**Background**

Builders of home and small commercial storage join four or sixteen cells in series to make 12.8 V and 51.2 V batteries. They need a sealed, rechargeable 3.2 V lithium iron phosphate cell in the common prismatic 280 format. Their bays, busbars, and charging and test fixtures already exist.

**Goals**

- Capacity at least 280 Ah.
- 140 A continuous and 280 A for 30 s, with internal resistance at most 0.25 mΩ.
- If gas builds up, the cell opens at 0.4 to 0.8 MPa, before its case fails. It vents upwards into a duct 40 × 25 mm over the centre of the top, the 40 mm along the cell's thickness.
- Sealed for 15 years of stationary use; the only upkeep is at the bolted joints.
- Threads covered in transport, the covers pulled off by hand, polarity clear from above.
- Production cost at most 50 US dollars at 10 million cells a year.

**Constraints**

- Body 173.7 ± 0.5 wide, 71.7 ± 0.8 thick and 204.6 ± 0.5 mm high.
- Terminals 123 ± 0.3 mm apart. For the charging fixtures they must first present flat faces 207.2 ± 0.5 mm above the base.
- Finished terminals are M6 × 1 studs, for a 2 mm busbar with a 6.4 mm hole and a flange nut 6 mm high.
- Each terminal bears 600 N up or down, and 5 N·m from the nut.
- End plates clamp the broad faces with 3 to 7 kN.
- Mass at most 6.2 kg.
- Works from −20 to 55 °C.
- At least 14 mm of creepage from the case to a metal tray underneath.
- The battery supplies the fuse and the voltage and temperature cut-offs.

---

### What fills the box, and what pulls on it

The format fixes the outside, so capacity depends on how much electrode fits inside. At an assumed 26.5 Ah/m² of coated cathode, 280 Ah needs 10.6 m².

The terminals set the mechanical loads. I design for 700 N and 6 N·m, a sixth and a fifth above the brief. These loads must end in the lid, because the folded foil tabs below can't carry them. The third case is gas at 0.8 MPa.

### Main choices

| Question | Taken | Alternative | Why it loses |
|---|---|---|---|
| Electrodes | Two flat rolls, 34 mm thick | Stacked sheets | About 200 cathode sheets to place per cell; too slow for the cost aim |
| | | One roll, 68 mm thick | 4.5% less section (10,568 against 11,064 mm²), and it can't open for welding |
| Case metal | Aluminium | Steel of the same thickness | Adds about 0.65 kg, giving 6.25 kg; thinner steel would pass but spreads heat less well |
| Case form | Folded, welded tube with welded floor | Seamless can | About 50 corner radii deep with walls thinner than its floor, it needs a drawing and ironing line |
| Pole joint | Riveted against a metal shoulder | Riveted through the plastic | Plastic creeps and the seal loses its squeeze |
| Stud | On a foot, welded on last | Fixed in the pole from the start | No flat face for the charging fixtures |

The tube has a price: two more seams to leak test. A plant that has an ironing line should reconsider the seamless can.

### Twelve square metres of electrode

Each roll has 50 turns averaging 327 mm, with a cathode 182.7 mm wide, coated on both sides. Two rolls give 2 × 50 × 0.327 × 0.1827 × 2 = 11.9 m², or 317 Ah. The anode overhangs the cathode by 1.5 mm at each edge, and the separator overhangs the anode by 2 mm, against lithium plating and shorts.

Resistance asks for short paths, so every turn has two tabs. Gathered, both rolls give 108 mm² of aluminium and 72 mm² of copper. The tabs fold back under the connectors, and the rolls swing open about those folds for welding.

### Getting current through the lid without a leak

Each pole has a Ø29 × 2.5 mm flange below the lid. An FKM ring, 1.6 mm thick when free, is held at 1.2 mm between flange and lid, a squeeze of 25%. An aluminium block is riveted down on the pole's shoulder. A PPS collar is then moulded between lid, block and pole while the mould holds the ring squeezed.

The collar fills eight Ø2.6 mm pits in the lid and eight in the block. At 6 N·m each key on the Ø20 circle carries 6000 / 10 / 8 = 75 N, or 14 MPa of shear. A push of 700 N puts 3.6 MPa on the collar's floor, over 195 mm². A pull puts about 6 MPa on the lower insulator, over 118 mm².

The lid is 3 mm thick for this load. A plate estimate gives 120 to 155 MPa at its pole holes, against about 145 MPa for the metal's yield. The upper figure fails, so the lid must be thicker there; how much has to be worked out before a load test confirms it.

Aluminium would alloy with lithium at the negative electrode's potential. The negative pole therefore has a copper base and an aluminium head, joined above the seal. Both poles then take the same block and stud foot, which also serves cost.

### A bolted joint on soft aluminium

At 6 N·m the nut pulls with about 6 / (0.2 × 0.006) = 5 kN. The stud's head bears on 32 mm² of the foot, which is 155 MPa. Soft 1050 would yield, so the foot is 6061-T6. Its boss leaves 66 mm² for current, 2.1 A/mm² at 140 A. The steel stud only clamps.

### Opening before the case does

A 0.4 mm disc in the lid's underside has a V score that leaves 0.04 mm of metal round a 282 mm² panel. With 58 mm of score and about 70 MPa of shear strength, it tears at 70 × 58 × 0.04 / 282 = 0.58 MPa. An error of 0.01 mm in the score shifts that by a quarter. An unscored 6 mm hinge keeps the panel attached.

Slots in the lower insulator's bridge give the gas about 320 mm² from the sides, more than the panel's area.

### Pieces, materials and processes

| Piece | Material | Process | What it asks of the shape |
|---|---|---|---|
| Can | Aluminium 3003-H14 | Notch, fold, laser weld | Even 0.8 mm wall, seam on a narrow side |
| Can floor, lid, rivet blocks | Aluminium 3003-H14 | Blank or pierce, coin | Shallow steps and pits |
| Burst disc | Aluminium 1050-H14 | Blank, coin | Even metal under the score |
| Poles | Aluminium 1050-H14; copper ETP base | Cold form, rivet | Soft metal, no undercut before riveting |
| Sealing pin | Aluminium 1050-H14 | Cold form | Tapered side |
| Connectors | Aluminium 1050-H14; copper ETP | Blank | Flat, rounded outline |
| Stud feet | Aluminium 6061-T6 | Cold form, pierce | Round steps |
| Studs | Stainless steel 304 | Cold head, roll thread | Knurled head |
| Collars | PPS-GF40 | Mould in place | Pits to fill |
| Lower insulator | PP | Injection mould | Draft, cored feet |
| Seal rings; plug | FKM; EPDM | Compression mould | Flash off the sealing faces |
| Caps | TPE | Mould over a core pin | Draft, even wall |
| Electrodes, separators | Coated aluminium and copper foil; porous PE | Wind | Tabs in line |
| Wrap | Self-adhesive PET | Wind, turn in | No cuts at corners |
| Bag, spacer, sheets, tapes, vent film, label | PP, PC, polyimide, polyester | Die cut | Flat patterns |

Coated foils, separator film and electrolyte are bought in. The red cap is 21.1 mm tall and the black one 23.1 mm.

Caps over the threads alone would leave feet and pole faces bare, and a tool laid across them would short the cell, with about 3.2 V / 0.21 mΩ = 15 kA. Each cap therefore has a Ø31 mm skirt over foot, rivet and block, which ends 1.2 mm below the collar's top. The skirt hangs loose round the collar, so only the grip on the thread has to be overcome by hand.

### From open rolls to a sealed cell

1. Weld the disc into the lid. Fit insulator, rings, poles and blocks; rivet and weld; mould the collars; helium test.
2. Wind the rolls and lay them open. Weld tabs to connectors and tape them, then weld connectors to poles; tape these welds too and close the rolls.
3. Weld can and floor, then test and wash them empty. Fold the bag round the rolls, add the spacer, insert everything and weld the lid.
4. Dry, fill and give the first charge. Press in the rubber plug and weld the pin over it.
5. Add vent film, wrap and sheets, then the studs on their feet, the label and the caps.

### Check against the brief

- **Capacity, 280 Ah:** to be tested; 317 Ah calculated from the assumed coating.
- **140 A, 280 A for 30 s, 0.25 mΩ:** to be tested; estimated resistance 0.21 mΩ.
- **Opening at 0.4 to 0.8 MPa, before the case fails:** missed; the vent's opening pressure is to be tested, 0.58 MPa calculated, but the case has too little in hand.
- **Duct, 40 × 25 mm:** met; the vent with its rim is 32.2 × 20.2 mm.
- **15 years sealed, −20 to 55 °C:** to be tested; FKM stiffens near −20 °C, so the rings' grade must first be chosen for that cold and for carbonate electrolyte.
- **Covers and polarity:** threads, feet and poles covered and polarity shown by red and black caps and, once they are off, by a Ø3 mm hole in the top sheet at the positive end; the caps' grip and pull-off force are to be tested.
- **Cost, 50 dollars:** not costed; winding and the shared terminal parts serve it, but materials and processes must be priced before release.
- **Body, within 0.5 mm in width and height and 0.8 mm in thickness:** met as drawn; 173.7 wide, 71.8 thick over the label, 204.7 mm high over the vent film. The rolls swell against the broad faces when charged, so the thickness after charging is to be tested.
- **Terminals, 123 ± 0.3 mm apart, faces at 207.2 ± 0.5 mm:** met as drawn, at 123 and 207.2 mm. Each face is a flat ring, Ø11.4 to 17.1 mm, round the foot's socket; the buyer has still to say whether the fixtures' probes bear on it.
- **Studs:** met; 10 mm of stud above the seat takes the 2 mm bar and 6 mm nut.
- **600 N and 5 N·m:** to be tested; the lid's pole holes are the weak place and must be thickened first.
- **Clamping, 7 kN:** to be tested; about 0.2 MPa on the broad faces, with the seam kept off them.
- **Mass, 6.2 kg:** 5.6 kg as drawn, of which the coated electrodes are 4.1 kg and the electrolyte about 1 kg. Not shown with the thicker case, which may add 0.6 kg at most and has to be weighed up.
- **Creepage, 14 mm:** met; 15 mm through the wrap's lap, and 16.2 mm from the bottom sheet's edge to bare metal.

Besides the lid's pole holes, two weak spots remain under gas pressure, both in the case. At 0.8 MPa the side seam of an unclamped cell carries 0.8 × 171.8 / 1.6 = 86 MPa, against roughly 110 MPa for weld-softened metal, and bending comes on top. The 1.5 mm floor will bulge for good before that pressure, and the lid probably too, so burst tests must show that the vent goes first. That is too little in hand against a burst: wall, floor and lid must be made thicker, at some cost in mass, roll height and the rolls' room to swell. How much thicker has still to be worked out, from the bending at the seams and from burst tests; each 0.1 mm of wall takes 0.2 mm from the 1.7 mm that the rolls have to swell. The model that follows doesn't have the thicker case, which must come before release.

design.py (build123d, millimetres) builds the pieces and their assembly, and ends with product, the parts list, where each made piece names the folder of its shop programs. Its other words: bodies: what moves as one, the first standing still; joins: how the copies of a body hold; joints: a tree, each at 0 in the pose drawn; loose: taken away before the rest moves; order: each copy with the way it comes from, and how far; show: about six seconds of the product at work; yearly: how many are made in a year; spec: the ratings, loads, sizes and flows of such a product; tools: tool points with their payload; fills: oil, gas, sand, potting or vacuum in a vessel, not drawn.

FILE: design.py
"""Prismatic LiFePO4 cell, 3.2 V 314 Ah, with welded M6 studs."""
from math import radians, tan

from build123d import *


# Body and poles: prismatic 280
WIDTH, DEPTH, HEIGHT = 173.7, 71.7, 204.6
POLE_PITCH, POLE_TOP = 123, 207.2
POLE_X = POLE_PITCH / 2
PLAY, EDGE = 0.1, 0.2  # clearance, and broken edges

# Films and sheets
FILM, SHEET = 0.1, 0.3
LAP, LAP_STEP, RELIEF = 15, 0.15, 0.3  # laps of wrap and bag
TOP_FLAP, BOTTOM_FLAP = 3.5, 17  # the wrap's turned-in ends; over 14 of creepage to a tray
CREASE_R = 0.8
SHEET_INSET, SHEET_R, SHEET_GAP = 0.7, 2, 0.3
CODE_X, CODE_W, CODE_R = 15.5, 12, 0.5
POLARITY_X, POLARITY_D = -80.5, 3
LABEL_W, LABEL_H, LABEL_R = 80, 60, 2.5
LABEL_X, LABEL_Z = -42.5, 170.5

# Can
CAN_W, CAN_D, CAN_R = WIDTH - 3 * FILM, DEPTH - 2 * FILM, 4
CAN_Z = SHEET + FILM
CASE_H = HEIGHT - 2 * CAN_Z
WALL, FLOOR_T = 0.8, 1.5
# A seamless can, 50 corner radii deep with walls thinner than its floor, takes an ironing press. This one is
# built like a blade cell's: a folded, laser-welded tube with a stepped floor welded in
FLOOR_STEP = 0.45
TUBE_Z = CAN_Z + FLOOR_T - FLOOR_STEP

# Lid
LID_T = 3  # for 700 N on a pole
LID_TOP = CAN_Z + CASE_H
LID_Z = LID_TOP - LID_T
SEAM_GAP = 0.02  # a side, at the laser seams
STEP_H, STEP_LEAD = 0.9, 0.3  # coined step that enters the can's mouth and backs the seam
CAN_H = LID_Z + STEP_H - TUBE_Z
VENT_L, VENT_W, VENT_RISE = 31.4, 19.4, 0.4
VENT_LAND = 2.5
DISC_T = 0.4
SCORE_INSET, SCORE_LEFT, SCORE_ROOT, SCORE_ANGLE, HINGE_L = 3.3, 0.04, 0.1, 60, 6
FILL_X, FILL_D = -21, 3
PIN_D, PIN_T, PIN_TAPER, PIN_ROOM_D, PIN_ROOM_H = 8, 1.4, 15, 6, 0.8
PLUG_D, PLUG_TIP_D, PLUG_NOSE = 3.4, 2.4, 1.5  # free size, squeezed by 12%
PLUG_HEAD_D, PLUG_HEAD_H = 5, 0.6

# Terminals
COLLAR_AF, COLLAR_CUT, COLLAR_R, COLLAR_H, COLLAR_RIM = 25.6, 6.5, 2, 2.1, 1.1
COLLAR_WALL, SLEEVE_D, SLEEVE_H = 0.8, 19, 2.8
# Pits coined into lid and block, which the collar fills; they take 6 N m at 14 MPa of shear
KEYS, KEY_D, KEY_CIRCLE, LID_KEY_H, BLOCK_KEY_H = 8, 2.6, 20, 0.8, 0.45
BLOCK_T = 1.5
BLOCK_Z = LID_TOP + COLLAR_WALL
RIVET_D, RIVET_H = 17.5, POLE_TOP - BLOCK_Z - BLOCK_T
POLE_D, NECK_D = 17, 15  # the block is riveted down on the shoulder between them
BLOCK_BORE = NECK_D + PLAY
FLANGE_D, FLANGE_T = 29, 2.5  # the flange bears a pull of 700 N
HOLLOW_D, HOLLOW_H, COPPER_H = 12, 2, 5.8
SEAL_D, SEAL_T = 23, 1.6  # free size, squeezed by a quarter
FOOT_D, FOOT_RIM, FOOT_ROOT, SEAT_D, FOOT_H = 15.5, 1.2, 2, 11, 3.5
SEAT_Z = POLE_TOP + FOOT_H
# The spigot centres the foot and holds the stud's head below the current's way
SPIGOT_D, SPIGOT_H, SOCKET_D, SOCKET_H = 11.2, 1.5, 11.4, 1.7
STUD_D, STUD_PITCH, STUD_L, STUD_CHAMFER = 6, 1, 15, 0.6  # stud M6
FOOT_BORE, STUD_HEAD_D, STUD_HEAD_H, KNURL_GRIP = 6.1, 9, 1.6, 0.25
RED_CAP_H, BLACK_CAP_H, CAP_DOME = 15.5, 17.5, 4.5  # heights above the foot's seat
CAP_D, CAP_DRAFT = 7.6, 0.5
CAP_BORE, CAP_CROWN = 5.5, 1.2  # free size, stretched over the thread
SKIRT_D, SKIRT_BORE, SKIRT_H = 31, 28.8, 5.6  # below the seat; ends 1.2 below the collar's top

# Lower insulator
TRAY_W, TRAY_D, TRAY_R, TRAY_T = 170, 68, 2.4, 1.2
PLATE_INSET, TRAY_DRAFT, SHUT_OFF_DRAFT = 0.8, 1, 3
END_W, END_H, TROUGH_R = 6.5, 9, 1.5
END_PITCH = TRAY_W - END_W
BRIDGE_W, BRIDGE_H = 13, 6.5  # bridge and basket stand clear of the rolls
BASKET_D, SPRAY_W, SPRAYS = 13, 3, 6
GAS_W, GAS_PITCH, GAS_SLOTS, DRAIN_D, DRAIN_PITCH = 4, 6, 10, 2.5, 8
SEAL_ROOM_D, RIM_BORE, RIM_H, GROOVE_W, GROOVE_H = 25.7, 29.6, 0.8, 1, 0.2
POLE_Z, SEAL_Z = LID_Z - TRAY_T - FLANGE_T, LID_Z - (TRAY_T + SEAL_T) / 2
POLE_H, SHOULDER_H = POLE_TOP - POLE_Z, BLOCK_Z - POLE_Z

# Electrode rolls and their connectors
SPACER_T, SPACER_INSET, SPACER_HOLE, SPACER_PITCH = 0.5, 1, 4, 20
ROLL_T = TRAY_D / 2  # as inserted; at the first charge the rolls swell against the can's faces
ROLL_FLAT = TRAY_W - ROLL_T
ROLL_Z = CAN_Z + FLOOR_T + SPACER_T + FILM
ROLL_H = LID_Z - END_H - ROLL_Z
BAG_GAP = 2  # keeps the bag's rim clear of the lid's seam
BAG_H = LID_Z - BAG_GAP - ROLL_Z
TURNS, CATHODE_WEB, ANODE_WEB, SEPARATOR_WEB = 50, 0.17, 0.12, 0.016  # 12 m2 at 26.5 Ah/m2: 317 Ah
CATHODE_FOIL, ANODE_FOIL = 0.015, 0.01
ANODE_MARGIN, CATHODE_MARGIN = 2, 3.5  # separator overhangs anode, anode overhangs cathode
GATHER = 10
CATHODE_T, ANODE_T, SEPARATOR_T = (GATHER * web for web in (CATHODE_WEB, ANODE_WEB, SEPARATOR_WEB))
# From the outside to the eye: separator and anode come first and last, so that they cover every face of the cathode
COVERED = [SEPARATOR_T, CATHODE_T, SEPARATOR_T]
LAYERS = [SEPARATOR_T, ANODE_T / 2, *[*COVERED, ANODE_T] * (TURNS // GATHER - 1), *COVERED, ANODE_T / 2, SEPARATOR_T]
SEPARATORS, ANODES, CATHODES = slice(0, None, 2), slice(1, None, 4), slice(3, None, 4)
TIE_W, TIE_PITCH = 12, 80
TAB_X, TAB_W, TAB_END_Y, FOLD_CLEAR = 49, 36, 14, 0.2
CONNECTOR_D, CONNECTOR_R, POSITIVE_T, NEGATIVE_T = 60, 2, 1.5, 1
TAPE_W, TAPE_LAP, PATCH_D = 17.5, 2, 22

UP = (Align.CENTER, Align.CENTER, Align.MIN)
DOWN = (Align.CENTER, Align.CENTER, Align.MAX)
HANGING = (Align.MIN, Align.MAX)


def octagon(across, cut, inset=0):
    """A square with cut and rounded corners, set in all round by inset."""
    with BuildSketch() as outline:
        Rectangle(across, across)
        chamfer(outline.vertices(), cut)
        if inset:
            offset(amount=-inset, kind=Kind.INTERSECTION)
        fillet(outline.vertices(), COLLAR_R - inset)
    return outline.sketch


def vent_oval(inset=0):
    with BuildSketch() as outline:
        SlotOverall(VENT_L - 2 * inset, VENT_W - 2 * inset, rotation=90)
    return outline.sketch


def can_outline(inset=0):
    with BuildSketch() as outline:
        RectangleRounded(CAN_W - 2 * inset, CAN_D - 2 * inset, max(CAN_R - inset, EDGE))
    return outline.sketch


def can_form(inset, height):
    """The can's outside with its round lower edge, set in by inset."""
    with BuildPart() as form:
        with BuildSketch(Plane.XY.offset(inset)):
            add(can_outline(inset))
        extrude(amount=height)
        fillet(form.edges().group_by(Axis.Z)[0], CREASE_R - inset)
    return form.part


def make_can():
    """Its butt seam runs up the middle of the negative side, under the wrap's lap, and is welded through and rolled flush."""
    with BuildPart() as can:
        with BuildSketch():
            add(can_outline())
            add(can_outline(WALL), mode=Mode.SUBTRACT)
        extrude(amount=CAN_H)
    return can.part


def make_can_floor():
    """The coined step enters the can, squares it and backs the seam."""
    with BuildPart() as floor:
        extrude(can_outline(WALL + SEAM_GAP), FLOOR_T)
        chamfer(floor.edges().group_by(Axis.Z)[-1], STEP_LEAD)
        add(can_form(0, FLOOR_T - FLOOR_STEP))
    return floor.part


def keys(height, align):
    with BuildPart() as pegs:
        with PolarLocations(KEY_CIRCLE / 2, KEYS, 180 / KEYS):
            Cylinder(KEY_D / 2, height, align=align)
    return pegs.part


def make_lid():
    with BuildPart() as lid:
        extrude(can_outline(WALL + SEAM_GAP), STEP_H)
        chamfer(lid.edges().group_by(Axis.Z)[0], STEP_LEAD)
        with BuildSketch(Plane.XY.offset(STEP_H)):
            add(can_outline())
        extrude(amount=LID_T - STEP_H)
        with BuildSketch(Plane.XY.offset(LID_T)):  # vent rim
            add(vent_oval(-VENT_RISE))
        extrude(amount=VENT_RISE, taper=45)
        extrude(vent_oval(), DISC_T, mode=Mode.SUBTRACT)  # square seat of the burst disc
        extrude(vent_oval(VENT_LAND), LID_T + VENT_RISE, mode=Mode.SUBTRACT)
        for z, mode in ((0, Mode.ADD), (LID_T, Mode.SUBTRACT)):  # sunk seat of the sealing pin
            with BuildSketch(Plane.XY.offset(z - PIN_T)), Locations((FILL_X, 0)):
                Circle(PIN_D / 2 + SEAM_GAP)
            extrude(amount=PIN_T, taper=-PIN_TAPER, mode=mode)
        with Locations((FILL_X, 0, LID_T)):
            Hole(FILL_D / 2)
        pits = keys(LID_KEY_H, DOWN)
        with Locations((-POLE_X, 0, LID_T), (POLE_X, 0, LID_T)):
            Hole(SLEEVE_D / 2)
            add(pits, mode=Mode.SUBTRACT)
    return lid.part


def make_burst_disc():
    """The panel bulges, tears along its V score at a calculated 0.58 MPa, and swings up on the unscored hinge."""
    depth = DISC_T - SCORE_LEFT
    with BuildPart() as score:
        for side, mode in ((-1, Mode.ADD), (1, Mode.SUBTRACT)):
            with BuildSketch(Plane.XY.offset(SCORE_LEFT)):
                add(vent_oval(SCORE_INSET + side * SCORE_ROOT / 2))
            extrude(amount=depth, taper=side * SCORE_ANGLE / 2, mode=mode)
        with Locations((VENT_W / 2, 0)):
            Box(VENT_W, HINGE_L, DISC_T, align=UP, mode=Mode.SUBTRACT)
    with BuildPart() as disc:
        extrude(vent_oval(SEAM_GAP), DISC_T)
        add(score.part, mode=Mode.SUBTRACT)
    return disc.part


def make_vent_film():
    with BuildPart() as film:
        extrude(vent_oval(), FILM)
    return film.part


def make_fill_plug():
    with BuildPart() as plug:
        Cylinder(PLUG_HEAD_D / 2, PLUG_HEAD_H, align=UP)
        Cylinder(PLUG_D / 2, LID_T, align=DOWN)
        with Locations((0, 0, -LID_T)):
            Cone(PLUG_TIP_D / 2, PLUG_D / 2, PLUG_NOSE, align=DOWN)
    return plug.part


def make_sealing_pin():
    """Tapered like its seat, and hollow over the plug's head."""
    with BuildPart() as pin:
        with BuildSketch():
            Circle(PIN_D / 2)
        extrude(amount=PIN_T, taper=-PIN_TAPER)
        Cylinder(PIN_ROOM_D / 2, PIN_ROOM_H, align=UP, mode=Mode.SUBTRACT)
    return pin.part


def troughs(inset=0):
    """End feet, vent bridge and fill basket of the lower insulator; set in by a wall, their hollows."""
    with BuildSketch() as feet:
        with GridLocations(END_PITCH, 0, 2, 1):
            RectangleRounded(END_W - 2 * inset, TRAY_D - 2 * inset, TRAY_R - inset)
    with BuildSketch() as middle:
        Rectangle(BRIDGE_W - 2 * inset, TRAY_D - 2 * inset)
        add(vent_oval(inset - TRAY_T))
        fillet(middle.vertices().sort_by_distance((0, 0, 0))[-8:-4], TRAY_R + inset)
        fillet(middle.vertices().sort_by_distance((0, 0, 0))[-4:], TRAY_R - inset)
        with Locations((FILL_X, 0)):
            Circle(BASKET_D / 2 - inset)
    with BuildPart() as body:
        for plan, depth, lean in ((feet, END_H, TRAY_DRAFT), (middle, BRIDGE_H, SHUT_OFF_DRAFT)):
            for solid in extrude(plan.sketch, inset - depth, mode=Mode.PRIVATE).solids():
                solid = solid.draft(solid.faces().filter_by(Plane.XY, reverse=True), Plane.XY, -lean)
                add(solid.fillet(TROUGH_R - inset, solid.edges().group_by(Axis.Z)[0]))
    return body.part


def make_lower_insulator():
    with BuildPart() as tray:
        with BuildSketch():
            RectangleRounded(TRAY_W - 2 * PLATE_INSET, TRAY_D - 2 * PLATE_INSET, TRAY_R - PLATE_INSET)
        extrude(amount=-TRAY_T)
        add(troughs())
        add(troughs(TRAY_T), mode=Mode.SUBTRACT)
        with Locations((-POLE_X, 0, -TRAY_T), (POLE_X, 0, -TRAY_T)):
            Cylinder(RIM_BORE / 2 + RIM_H, RIM_H, align=DOWN)
            Cylinder(RIM_BORE / 2, RIM_H, align=DOWN, mode=Mode.SUBTRACT)
            for angle in (0, 90):  # grooves let test helium reach the seal
                Box(RIM_BORE - 2 * PLAY, GROOVE_W, GROOVE_H, (0, 0, angle), UP, Mode.SUBTRACT)
        with BuildSketch():
            with GridLocations(POLE_PITCH, 0, 2, 1):
                Circle(SEAL_ROOM_D / 2)
            with GridLocations(END_PITCH, DRAIN_PITCH, 2, 8):
                Circle(DRAIN_D / 2)
        extrude(amount=-END_H, mode=Mode.SUBTRACT)
        with BuildSketch(Plane.XY.offset(-BRIDGE_H)):  # windows open bridge and basket sideways to the head space
            with GridLocations(0, GAS_PITCH, 1, GAS_SLOTS):
                Rectangle(VENT_W + 4 * TRAY_T, GAS_W)
            with Locations((FILL_X, 0)), PolarLocations(BASKET_D / 2 - TRAY_T, SPRAYS):
                Rectangle(SPRAY_W, SPRAY_W)
        extrude(amount=BRIDGE_H - TRAY_T, taper=TRAY_DRAFT, mode=Mode.SUBTRACT)
    return tray.part


def make_seal_ring():
    with BuildPart() as ring:
        Cylinder(SEAL_D / 2, SEAL_T, align=UP)
        Hole(POLE_D / 2)
    return ring.part


def make_collar():
    """Moulded in place between lid, pole and block, so that it keys them without play."""
    with BuildPart() as collar:
        extrude(octagon(COLLAR_AF, COLLAR_CUT), COLLAR_H)
        Cylinder(SLEEVE_D / 2, SLEEVE_H, align=DOWN)
        add(keys(LID_KEY_H, DOWN))
        add(Pos(Z=COLLAR_WALL) * make_rivet_block(), mode=Mode.SUBTRACT)
        Hole(POLE_D / 2)
    return collar.part


def make_rivet_block():
    with BuildPart() as block:
        extrude(octagon(COLLAR_AF, COLLAR_CUT, COLLAR_RIM), BLOCK_T)
        add(keys(BLOCK_KEY_H, UP), mode=Mode.SUBTRACT)
        Hole(BLOCK_BORE / 2)
    return block.part


def make_pole_base():
    with BuildPart() as base:
        Cylinder(FLANGE_D / 2, FLANGE_T, align=UP)
        fillet(base.edges().filter_by(GeomType.CIRCLE), EDGE)
        Cylinder(POLE_D / 2, COPPER_H, align=UP)
        Cylinder(HOLLOW_D / 2, HOLLOW_H, align=UP, mode=Mode.SUBTRACT)
    return base.part


def make_pole_head():
    with BuildPart() as head:
        with Locations((0, 0, COPPER_H)):
            Cylinder(POLE_D / 2, SHOULDER_H - COPPER_H, align=UP)
            Cylinder(NECK_D / 2, POLE_H - COPPER_H, align=UP)
        with Locations((0, 0, POLE_H)):
            Cylinder(RIVET_D / 2, RIVET_H, align=DOWN)
            fillet(head.edges().group_by(Axis.Z)[-1], EDGE)
            Cylinder(SOCKET_D / 2, SOCKET_H, align=DOWN, mode=Mode.SUBTRACT)
    return head.part


def make_pole_shank():
    """The pole's head before its hollow end is riveted over, round a pilot that keeps the socket."""
    spare = RIVET_H * (RIVET_D ** 2 - NECK_D ** 2) / (NECK_D ** 2 - SOCKET_D ** 2)
    with BuildPart() as shank:
        with Locations((0, 0, COPPER_H)):
            Cylinder(POLE_D / 2, SHOULDER_H - COPPER_H, align=UP)
            Cylinder(NECK_D / 2, POLE_H + spare - COPPER_H, align=UP)
        with Locations((0, 0, POLE_H - SOCKET_H)):
            Cylinder(SOCKET_D / 2, SOCKET_H + spare, align=UP, mode=Mode.SUBTRACT)
    return shank.part


def make_positive_pole(riveted=True):
    with BuildPart() as pole:
        add(make_pole_base())
        add(make_pole_head() if riveted else make_pole_shank())
    return pole.part


def make_stud_foot():
    with BuildPart() as foot:
        with BuildSketch(Plane.XZ):
            Polygon((0, -SPIGOT_H), (SPIGOT_D / 2, -SPIGOT_H), (SPIGOT_D / 2, 0), (FOOT_D / 2, 0), (FOOT_D / 2, FOOT_RIM),
                    (SEAT_D / 2, FOOT_ROOT), (SEAT_D / 2, FOOT_H), (0, FOOT_H), align=None)
        revolve(axis=Axis.Z)
        rims = foot.edges().filter_by(GeomType.CIRCLE).sort_by(Axis.Z)
        chamfer([rims[0], rims[-1]], EDGE)
        with Locations(-Plane.XY.offset(-SPIGOT_H)):
            CounterBoreHole(FOOT_BORE / 2, STUD_HEAD_D / 2, STUD_HEAD_H)
    return foot.part


def make_stud():
    with BuildPart() as stud:
        Cylinder((STUD_HEAD_D + KNURL_GRIP) / 2, STUD_HEAD_H, align=UP)
        chamfer(stud.edges().filter_by(GeomType.CIRCLE), EDGE)
        Cylinder(STUD_D / 2, STUD_L, align=UP)
        chamfer(stud.edges().group_by(Axis.Z)[-1], STUD_CHAMFER)
    return stud.part


def domed_pin(across, height):
    straight = height - CAP_DOME * across / CAP_D
    neck = across / 2 - straight * tan(radians(CAP_DRAFT))
    with BuildPart() as pin:
        with BuildSketch(Plane.XZ):
            Polygon((0, 0), (across / 2, 0), (neck, straight), (0, straight), align=None)
            with Locations((0, straight)):
                Ellipse(neck, height - straight)
            split(bisect_by=Plane.YZ)
        revolve(axis=Axis.Z)
    return pin.part


def cap_hollow(height):
    return domed_pin(CAP_BORE, height - CAP_CROWN)


def make_cap(height):
    """A domed sleeve grips the thread; its skirt hangs loose over foot, rivet and block."""
    with BuildPart() as cap:
        add(domed_pin(CAP_D, height))
        with Locations((0, 0, -SKIRT_H)):
            for across, tall, mode in ((SKIRT_D, SKIRT_H + CAP_CROWN, Mode.ADD), (SKIRT_BORE, SKIRT_H, Mode.SUBTRACT)):
                Cone(across / 2, across / 2 - tall * tan(radians(CAP_DRAFT)), tall, align=UP, mode=mode)
        add(cap_hollow(height), mode=Mode.SUBTRACT)
    return cap.part


def turn_radii(web):
    """From the roll's middle plane to the outer and inner face of one web, turn by turn inward."""
    faces = [ROLL_T / 2 - sum(LAYERS[:n]) for n in range(len(LAYERS) + 1)]
    return list(zip(faces, faces[1:]))[web]


def turns(web):
    """The section of one of the webs that are wound together."""
    with BuildSketch() as section:
        for outer, inner in turn_radii(web):
            SlotCenterToCenter(ROLL_FLAT, 2 * outer)
            SlotCenterToCenter(ROLL_FLAT, 2 * inner, mode=Mode.SUBTRACT)
    return section.sketch


def make_separator():
    """Both separator webs of a roll; its top and foot are open to the electrolyte."""
    with BuildPart() as separator:
        with BuildSketch():  # two tapes across the foot, drawn as one with the webs
            with GridLocations(TIE_PITCH, 0, 2, 1):
                Rectangle(TIE_W, ROLL_T)
        extrude(amount=FILM)
        extrude(turns(SEPARATORS), ROLL_H)
    return separator.part


def bundle(foil):
    """Thickness of a roll's gathered tabs, two from each turn."""
    return 2 * TURNS * foil


def electrode(layers, margin, foil, tab_x, connector_t, side):
    """A coated web. Its bare tabs are gathered toward the can's face and fold back under the connector;
    the roll swings open about that fold for welding."""
    middles = sorted(way * (outer + inner) / 2 for outer, inner in turn_radii(layers) for way in (-1, 1))
    root, top, leaf = ROLL_H - margin, POLE_Z - connector_t - ROLL_Z, bundle(foil) / len(middles)
    fold_r = (top - ROLL_H - FOLD_CLEAR) / 2
    inner_r = fold_r - bundle(foil)
    fold_y, fold_z = middles[-1] + leaf / 2 - fold_r, top - fold_r
    with BuildSketch() as tabs:
        with Locations((fold_y, fold_z)):
            Circle(fold_r)
            Circle(inner_r, mode=Mode.SUBTRACT)
        split(bisect_by=Plane.YZ.offset(fold_y))
        with Locations((fold_y, top)):
            Rectangle(ROLL_T / 2 + fold_y - TAB_END_Y, bundle(foil), align=Align.MAX)
        for n, y in enumerate(middles):
            level = fold_z - inner_r - n * leaf if y < fold_y else fold_z
            with Locations((y - leaf / 2, level)):
                Rectangle(leaf, level - root, align=HANGING)
                if y < fold_y:
                    Rectangle(fold_y - y + leaf / 2, leaf, align=HANGING)
        if side < 0:
            mirror(about=Plane.YZ, mode=Mode.REPLACE)
    with BuildPart() as web:
        with BuildSketch(Plane.XY.offset(margin)):
            add(turns(layers))
        extrude(amount=root - margin)
        extrude(Plane.YZ.offset(tab_x) * tabs.sketch, TAB_W / 2, both=True)
    return web.part


def make_cathode(side=-1):
    return electrode(CATHODES, CATHODE_MARGIN, CATHODE_FOIL, -TAB_X, POSITIVE_T, side)


def make_anode(side=-1):
    return electrode(ANODES, ANODE_MARGIN, ANODE_FOIL, TAB_X, NEGATIVE_T, side)


def make_connector(thickness):
    """A round tongue under the pole and a wing over each roll's tabs."""
    with BuildPart() as connector:
        with BuildSketch() as outline:
            with Locations((TAB_X - POLE_X, 0)):
                Rectangle(TAB_W, CONNECTOR_D)
            with Locations(Rot(Z=180)):
                Circle(FLANGE_D / 2)
            fillet(outline.vertices(), CONNECTOR_R)
        extrude(amount=thickness)
    return connector.part


def make_weld_tape():
    with BuildPart() as tape:
        with BuildSketch():
            RectangleRounded(TAB_W + 2 * TAPE_LAP, TAPE_W, CONNECTOR_R)
        extrude(amount=FILM)
    return tape.part


def make_pole_tape():
    with BuildPart() as tape:
        Cylinder(PATCH_D / 2, FILM, align=UP)
    return tape.part


def fold(length, reach):
    """Film turned in over an edge that runs along y."""
    with BuildPart() as flap:
        with BuildSketch(Plane.XZ):
            with Locations((-FILM, -FILM)):
                Circle(2 * FILM)
                Circle(FILM, mode=Mode.SUBTRACT)
                Rectangle(reach, reach, align=Align.MIN, mode=Mode.INTERSECT)
            with Locations((-reach, 0)):
                Rectangle(reach - FILM, FILM, align=Align.MIN)
        extrude(amount=length / 2, both=True)
    return flap.part


def folded_film(width, depth, radius, height):
    """Film folded under a box and up its broad faces; on the narrow sides the front wings lap over the rear ones."""
    flat = depth / 2 - radius
    with BuildPart() as film:
        for span, end, keep in ((width, flat - LAP, Keep.TOP), (width + 2 * LAP_STEP, flat, Keep.BOTTOM)):
            with BuildSketch(Plane.XY.offset(FILM)):
                RectangleRounded(span + 2 * FILM, depth + 2 * FILM, radius + FILM)
                RectangleRounded(span, depth, radius, mode=Mode.SUBTRACT)
                split(bisect_by=Plane.ZX.offset(end), keep=keep)
            extrude(amount=height - 2 * FILM)
        with Locations(Rot(Y=180)), PolarLocations(depth / 2, 2, 90):
            add(fold(width - 2 * (radius + RELIEF), depth / 2))
    return film.part


def make_bag():
    return folded_film(TRAY_W, TRAY_D, TRAY_R, BAG_H)


def make_wrap():
    """One turn of film, lapped on a narrow side; its ends are turned in over lid and floor without a cut."""
    with BuildPart() as wrap:  # the pleats at the corners are ironed flat
        add(can_form(-FILM, CASE_H + 2 * FILM))
        with Locations((CAN_W / 2 + FILM, 0, CASE_H)):
            Box(2 * FILM, LAP, CASE_H - CREASE_R, align=DOWN)
        add(can_form(0, CASE_H), mode=Mode.SUBTRACT)
        for z, flap in ((-FILM, BOTTOM_FLAP), (CASE_H, TOP_FLAP)):
            with BuildSketch(Plane.XY.offset(z)):
                add(can_outline(flap))
            extrude(amount=FILM, mode=Mode.SUBTRACT)
    return wrap.part


def make_floor_spacer():
    with BuildPart() as spacer:
        with BuildSketch():
            RectangleRounded(TRAY_W - 2 * SPACER_INSET, TRAY_D - 2 * SPACER_INSET, TRAY_R)
            with GridLocations(SPACER_PITCH, ROLL_T, 8, 2):
                Circle(SPACER_HOLE / 2, mode=Mode.SUBTRACT)
        extrude(amount=SPACER_T)
    return spacer.part


def make_bottom_sheet():
    with BuildPart() as sheet:
        extrude(can_outline(CREASE_R), SHEET)
    return sheet.part


def make_top_sheet():
    with BuildPart() as sheet:
        with BuildSketch():
            RectangleRounded(WIDTH - 2 * SHEET_INSET, DEPTH - 2 * SHEET_INSET, SHEET_R)
        extrude(amount=SHEET)
        with BuildSketch():
            with GridLocations(POLE_PITCH, 0, 2, 1):
                add(octagon(COLLAR_AF, COLLAR_CUT, -SHEET_GAP))
            add(vent_oval(-VENT_RISE - SHEET_GAP))
            with Locations((CODE_X, 0)):
                RectangleRounded(CODE_W, CODE_W, CODE_R)
            with Locations((POLARITY_X, 0)):
                Circle(POLARITY_D / 2)
        extrude(amount=SHEET, mode=Mode.SUBTRACT)
    return sheet.part


def make_label():
    with BuildPart() as label:
        with BuildSketch():
            RectangleRounded(LABEL_W, LABEL_H, LABEL_R)
        extrude(amount=FILM)
    return label.part


def positive(z):
    return Location((-POLE_X, 0, z), (0, 0, 180))


def negative(z):
    return Location((POLE_X, 0, z))


if __name__ == "__main__":
    poles = (positive, negative)
    front, rear = (Location((0, side * ROLL_T / 2, ROLL_Z)) for side in (-1, 1))
    pads = [Location((x, side * (TAB_END_Y - TAPE_LAP + TAPE_W / 2), POLE_Z - t - bundle(foil) - FILM))
            for x, t, foil in ((-TAB_X, POSITIVE_T, CATHODE_FOIL), (TAB_X, NEGATIVE_T, ANODE_FOIL)) for side in (-1, 1)]
    separator, tape, patch = make_separator(), make_weld_tape(), make_pole_tape()
    seal, collar, block = make_seal_ring(), make_collar(), make_rivet_block()
    foot, stud = make_stud_foot(), make_stud()
    assembly = Compound(children=[
        Location((0, 0, TUBE_Z)) * make_can(),  # Can-1
        Location((0, 0, CAN_Z)) * make_can_floor(),  # Can floor-1
        Location((0, 0, LID_Z)) * make_lid(),  # Lid-1
        Location((0, 0, LID_Z)) * make_burst_disc(),  # Burst disc-1
        Location((0, 0, LID_TOP + VENT_RISE)) * make_vent_film(),  # Vent film-1
        Location((FILL_X, 0, LID_TOP - PIN_T)) * make_fill_plug(),  # Fill plug-1
        Location((FILL_X, 0, LID_TOP - PIN_T)) * make_sealing_pin(),  # Sealing pin-1
        Location((0, 0, LID_Z)) * make_lower_insulator(),  # Lower insulator-1
        *[at(SEAL_Z) * seal for at in poles],  # Seal ring
        positive(LID_TOP) * collar,  # Positive collar-1
        negative(LID_TOP) * collar,  # Negative collar-1
        *[at(BLOCK_Z) * block for at in poles],  # Rivet block
        positive(POLE_Z) * make_positive_pole(),  # Positive pole-1
        negative(POLE_Z) * make_pole_base(),  # Negative pole base-1
        negative(POLE_Z) * make_pole_head(),  # Negative pole head-1
        positive(POLE_Z - POSITIVE_T) * make_connector(POSITIVE_T),  # Positive connector-1
        negative(POLE_Z - NEGATIVE_T) * make_connector(NEGATIVE_T),  # Negative connector-1
        *[pad * tape for pad in pads],  # Weld tape
        positive(POLE_Z - POSITIVE_T - FILM) * patch,  # Pole tape-1
        negative(POLE_Z - NEGATIVE_T - FILM) * patch,  # Pole tape-2
        front * make_cathode(),  # Cathode-1
        front * make_anode(),  # Anode-1
        rear * make_cathode(side=1),  # Rear cathode-1
        rear * make_anode(side=1),  # Rear anode-1
        *[place * separator for place in (front, rear)],  # Separator
        Location((0, 0, ROLL_Z)) * make_bag(),  # Insulating bag-1
        Location((0, 0, CAN_Z + FLOOR_T)) * make_floor_spacer(),  # Floor spacer-1
        Location((0, 0, CAN_Z)) * make_wrap(),  # Wrap-1
        Location((0, 0, 0)) * make_bottom_sheet(),  # Bottom sheet-1
        Location((0, 0, HEIGHT - SHEET)) * make_top_sheet(),  # Top sheet-1
        Location((LABEL_X, -DEPTH / 2, LABEL_Z), (90, 0, 0)) * make_label(),  # Label-1
        *[at(POLE_TOP) * foot for at in poles],  # Stud foot
        *[at(POLE_TOP - SPIGOT_H) * stud for at in poles],  # Stud
        positive(SEAT_Z) * make_cap(RED_CAP_H),  # Red cap-1
        negative(SEAT_Z) * make_cap(BLACK_CAP_H),  # Black cap-1
    ])

ABOVE, BELOW, FRONT, BACK, LEFT, RIGHT = (0, 0, 1), (0, 0, -1), (0, -1, 0), (0, 1, 0), (-1, 0, 0), (1, 0, 0)
CAP_LIFT, PATCH_DROP = 25, 3
ROLLS = {"front roll": ("Separator-1", "Anode-1", "Cathode-1"), "rear roll": ("Separator-2", "Rear anode-1", "Rear cathode-1")}


def made(folder, material, finish, **more):
    return {"folder": folder, "material": material, "finish": finish, **more}


def put(*copies, way=ABOVE, travel=20):
    return {"put": list(copies), "from": way, "travel": travel}


def wound(copy):
    return {"put": [copy], "in_place": "wound"}


product = {
    "name": "Prismatic LiFePO4 cell 3.2 V 314 Ah",
    "yearly": 10_000_000,
    "pieces": {
        "Can": made("can", "aluminium 3003-H14", "aluminium"),
        "Can floor": made("can_floor", "aluminium 3003-H14", "aluminium"),
        "Lid": made("lid", "aluminium 3003-H14", "aluminium"),
        "Burst disc": made("burst_disc", "aluminium 1050-H14", "aluminium"),
        "Vent film": made("vent_film", "polyester film", "#4cc4ee plastic"),
        "Fill plug": made("fill_plug", "rubber EPDM", "black rubber"),
        "Sealing pin": made("sealing_pin", "aluminium 1050-H14", "aluminium"),
        "Lower insulator": made("lower_insulator", "PP", "white plastic"),
        "Seal ring": made("seal_ring", "rubber FKM", "black rubber"),
        "Positive collar": made("collar", "PPS-GF40", "black plastic"),
        "Negative collar": made("collar", "PPS-GF40", "#d9d5c3 plastic"),
        "Rivet block": made("rivet_block", "aluminium 3003-H14", "aluminium"),
        "Positive pole": made("positive_pole", "aluminium 1050-H14", "aluminium", set=True),
        "Negative pole base": made("pole_base", "copper ETP", "copper"),
        "Negative pole head": made("pole_head", "aluminium 1050-H14", "aluminium", set=True),
        "Positive connector": made("positive_connector", "aluminium 1050-H14", "aluminium"),
        "Negative connector": made("negative_connector", "copper ETP", "copper"),
        "Weld tape": made("weld_tape", "polyimide film", "#c98a1b plastic"),
        "Pole tape": made("pole_tape", "polyimide film", "#c98a1b plastic"),
        # The webs reach the winder coated: LiFePO4 on aluminium foil (1.24 kg a roll), black graphite on
        # copper foil (0.83 kg, far less than a copper winding), ceramic on porous PE
        "Cathode": made("cathode", "aluminium winding", "#6b6e73 plastic"),
        "Anode": made("anode", "copper winding", "copper"),
        "Rear cathode": made("rear_cathode", "aluminium winding", "#6b6e73 plastic"),
        "Rear anode": made("rear_anode", "copper winding", "copper"),
        "Separator": made("separator", "insulation winding", "white plastic"),
        "Insulating bag": made("bag", "PP", "#e6e9ec plastic", flexible=True),
        "Floor spacer": made("floor_spacer", "PP", "white plastic"),
        "Wrap": made("wrap", "insulation winding", "#05066c plastic", flexible=True),  # self-adhesive PET
        "Bottom sheet": made("bottom_sheet", "PC", "#38393b plastic"),
        "Top sheet": made("top_sheet", "PC", "#38393b plastic"),
        "Label": made("label", "polyester film", "#dfe3ea plastic"),
        "Stud foot": made("stud_foot", "aluminium 6061-T6", "aluminium"),
        "Stud": made("stud", "stainless steel 304", "stainless steel"),
        "Red cap": made("red_cap", "TPE", "#c80f14 plastic"),
        "Black cap": made("black_cap", "TPE", "#0b0b0c plastic"),
    },
    "bodies": {"cell": ["Can-1"], "red cap": ["Red cap-1"], "black cap": ["Black cap-1"]},
    "joins": [
        # Laser welds; floor and lid are pressed onto the can's rims and welded from the side, 1 deep
        ["Can floor-1", "Can-1", "weld"], ["Lid-1", "Can-1", "weld"],
        ["Burst disc-1", "Lid-1", "weld"], ["Sealing pin-1", "Lid-1", "weld"],
        # Laser rings of 18, 1.5 wide, through the connectors between their tab pads
        ["Positive connector-1", "Positive pole-1", "weld"], ["Negative connector-1", "Negative pole base-1", "weld"],
        # Laser seams that carry the nut's torque: 1.6 wide on the circle of 14 with 4047 filler on the feet,
        # 1 wide round the rivets
        ["Stud foot-1", "Positive pole-1", "weld"], ["Stud foot-2", "Negative pole head-1", "weld"],
        ["Rivet block-1", "Positive pole-1", "weld"], ["Rivet block-2", "Negative pole head-1", "weld"],
        # Friction weld on the dry side of the seal, with its flash trimmed off
        ["Negative pole head-1", "Negative pole base-1", "weld"],
        # Ultrasonic welds of the tabs, which melt nothing
        *[[cathode, "Positive connector-1", "weld"] for _, _, cathode in ROLLS.values()],
        *[[anode, "Negative connector-1", "weld"] for _, anode, _ in ROLLS.values()],
        # Spots melted together with a hot tool
        ["Insulating bag-1", "Lower insulator-1", "weld"], ["Floor spacer-1", "Insulating bag-1", "weld"],
        # Rivets, knurled stud heads and the rubber plug
        ["Positive pole-1", "Rivet block-1", "stake"], ["Negative pole head-1", "Rivet block-2", "stake"],
        ["Stud-1", "Stud foot-1", "press"], ["Stud-2", "Stud foot-2", "press"], ["Fill plug-1", "Lid-1", "press"],
        # The collars are moulded on the lid, while the mould holds the seals squeezed
        *[["Positive collar-1", copy, "overmould"] for copy in ("Lid-1", "Rivet block-1", "Positive pole-1")],
        *[["Negative collar-1", copy, "overmould"]
          for copy in ("Lid-1", "Rivet block-2", "Negative pole head-1", "Negative pole base-1")],
        # Hot pressing bonds the separators' binder to the electrodes
        *[[web, separator, "glue"] for separator, *webs in ROLLS.values() for web in webs],
        # Self-adhesive films
        ["Weld tape-1", "Cathode-1", "glue"], ["Weld tape-2", "Rear cathode-1", "glue"],
        ["Weld tape-3", "Anode-1", "glue"], ["Weld tape-4", "Rear anode-1", "glue"],
        ["Pole tape-1", "Positive connector-1", "glue"], ["Pole tape-2", "Negative connector-1", "glue"],
        ["Vent film-1", "Lid-1", "glue"], ["Top sheet-1", "Lid-1", "glue"],
        *[[copy, "Wrap-1", "glue"] for copy in ("Can-1", "Top sheet-1", "Bottom sheet-1", "Label-1")],
    ],
    "joints": [{"name": body, "type": "slide", "on": "cell", "moves": body, "at": [x, 0, SEAT_Z],
                "axis": ABOVE, "range": [0, CAP_LIFT], "loose": True}
               for body, x in (("red cap", -POLE_X), ("black cap", POLE_X))],
    "order": [
        {"group": "negative pole", "steps": [{"put": ["Negative pole base-1"]}, put("Negative pole head-1")]},
        # The webs are wound together in one run
        *[{"group": roll, "steps": [{"put": [separator]}, *map(wound, webs)]} for roll, (separator, *webs) in ROLLS.items()],
        *[{"group": f"stud {n}", "steps": [{"put": [f"Stud foot-{n}"]}, put(f"Stud-{n}", way=BELOW)]} for n in (1, 2)],
        {"group": "lid", "steps": [
            {"put": ["Lid-1"]},
            put("Burst disc-1", way=BELOW),
            put("Lower insulator-1", way=BELOW),
            put("Seal ring-1", "Seal ring-2", way=BELOW),
            put("Positive pole-1", way=BELOW),
            put("@negative pole", way=BELOW),
            put("Rivet block-1", "Rivet block-2"),
            put("Positive collar-1", "Negative collar-1"),
        ]},
        {"group": "core", "steps": [
            {"put": ["@front roll"]},
            put("@rear roll", way=BACK),
            put("Positive connector-1", "Negative connector-1"),  # still loose, so that they lie on the welder's anvil
            put("Weld tape-1", "Weld tape-2", way=LEFT, travel=TAB_X),
            put("Weld tape-3", "Weld tape-4", way=RIGHT, travel=TAB_X),
            put("@lid"),
            *[{"put": [f"Pole tape-{n}"], "path": [[0, 0, t - PATCH_DROP], [x, 0, 0], [0, -DEPTH, 0]]}
              for n, t, x in ((1, POSITIVE_T, POLE_X), (2, NEGATIVE_T, -POLE_X))],
            put("Insulating bag-1", way=BELOW, travel=HEIGHT),  # folded round the rolls in place
            put("Floor spacer-1", way=BELOW),
        ]},
        {"put": ["Can floor-1"]},
        put("Can-1"),  # welded, helium tested and washed while still empty
        put("@core", travel=HEIGHT),
        put("Fill plug-1"),  # after drying, filling and the first charge
        put("Sealing pin-1"),
        put("Vent film-1"),
        wound("Wrap-1"),
        put("Top sheet-1"),
        put("Bottom sheet-1", way=BELOW),
        put("@stud 1"),
        put("@stud 2"),
        put("Label-1", way=FRONT),
        put("Red cap-1", "Black cap-1"),
    ],
    "show": [
        {"move": {"red cap": CAP_LIFT}, "seconds": 2},
        {"move": {"black cap": CAP_LIFT}, "seconds": 2},
        {"move": {"red cap": 0, "black cap": 0}, "seconds": 2},
    ],
    # 0.8 l are dosed; the 0.55 l that soak into the pores of the rolls are left out
    "fills": [{"in": "Can-1", "of": "LiPF6 carbonate electrolyte", "litres": 0.25}],
    "spec": {
        "size": [WIDTH, DEPTH, SEAT_Z + BLACK_CAP_H], "grams": 5600,
        # The fuse and the voltage and temperature cut-offs belong to the battery that the cell goes into
        "volts": 3.2, "amps": 157, "ka": 15, "watts_lost": 5.2,
        "mates": [["Bottom sheet-1", "prismatic 280", [0, 0, 0], ABOVE],
                  *[[f"Stud-{n}", "stud M6", [x, 0, SEAT_Z], ABOVE] for n, x in ((1, -POLE_X), (2, POLE_X))]],
        "swap": {"pull": ABOVE, "grip": "Wrap-1", "live": False, "tools": True},
        # Each pole also bears 6 N m, and the broad faces up to 7 kN between end plates
        "loads": [{"on": f"Stud foot-{n}", "newtons": 700, "way": way} for n in (1, 2) for way in (BELOW, ABOVE)],
    },
}
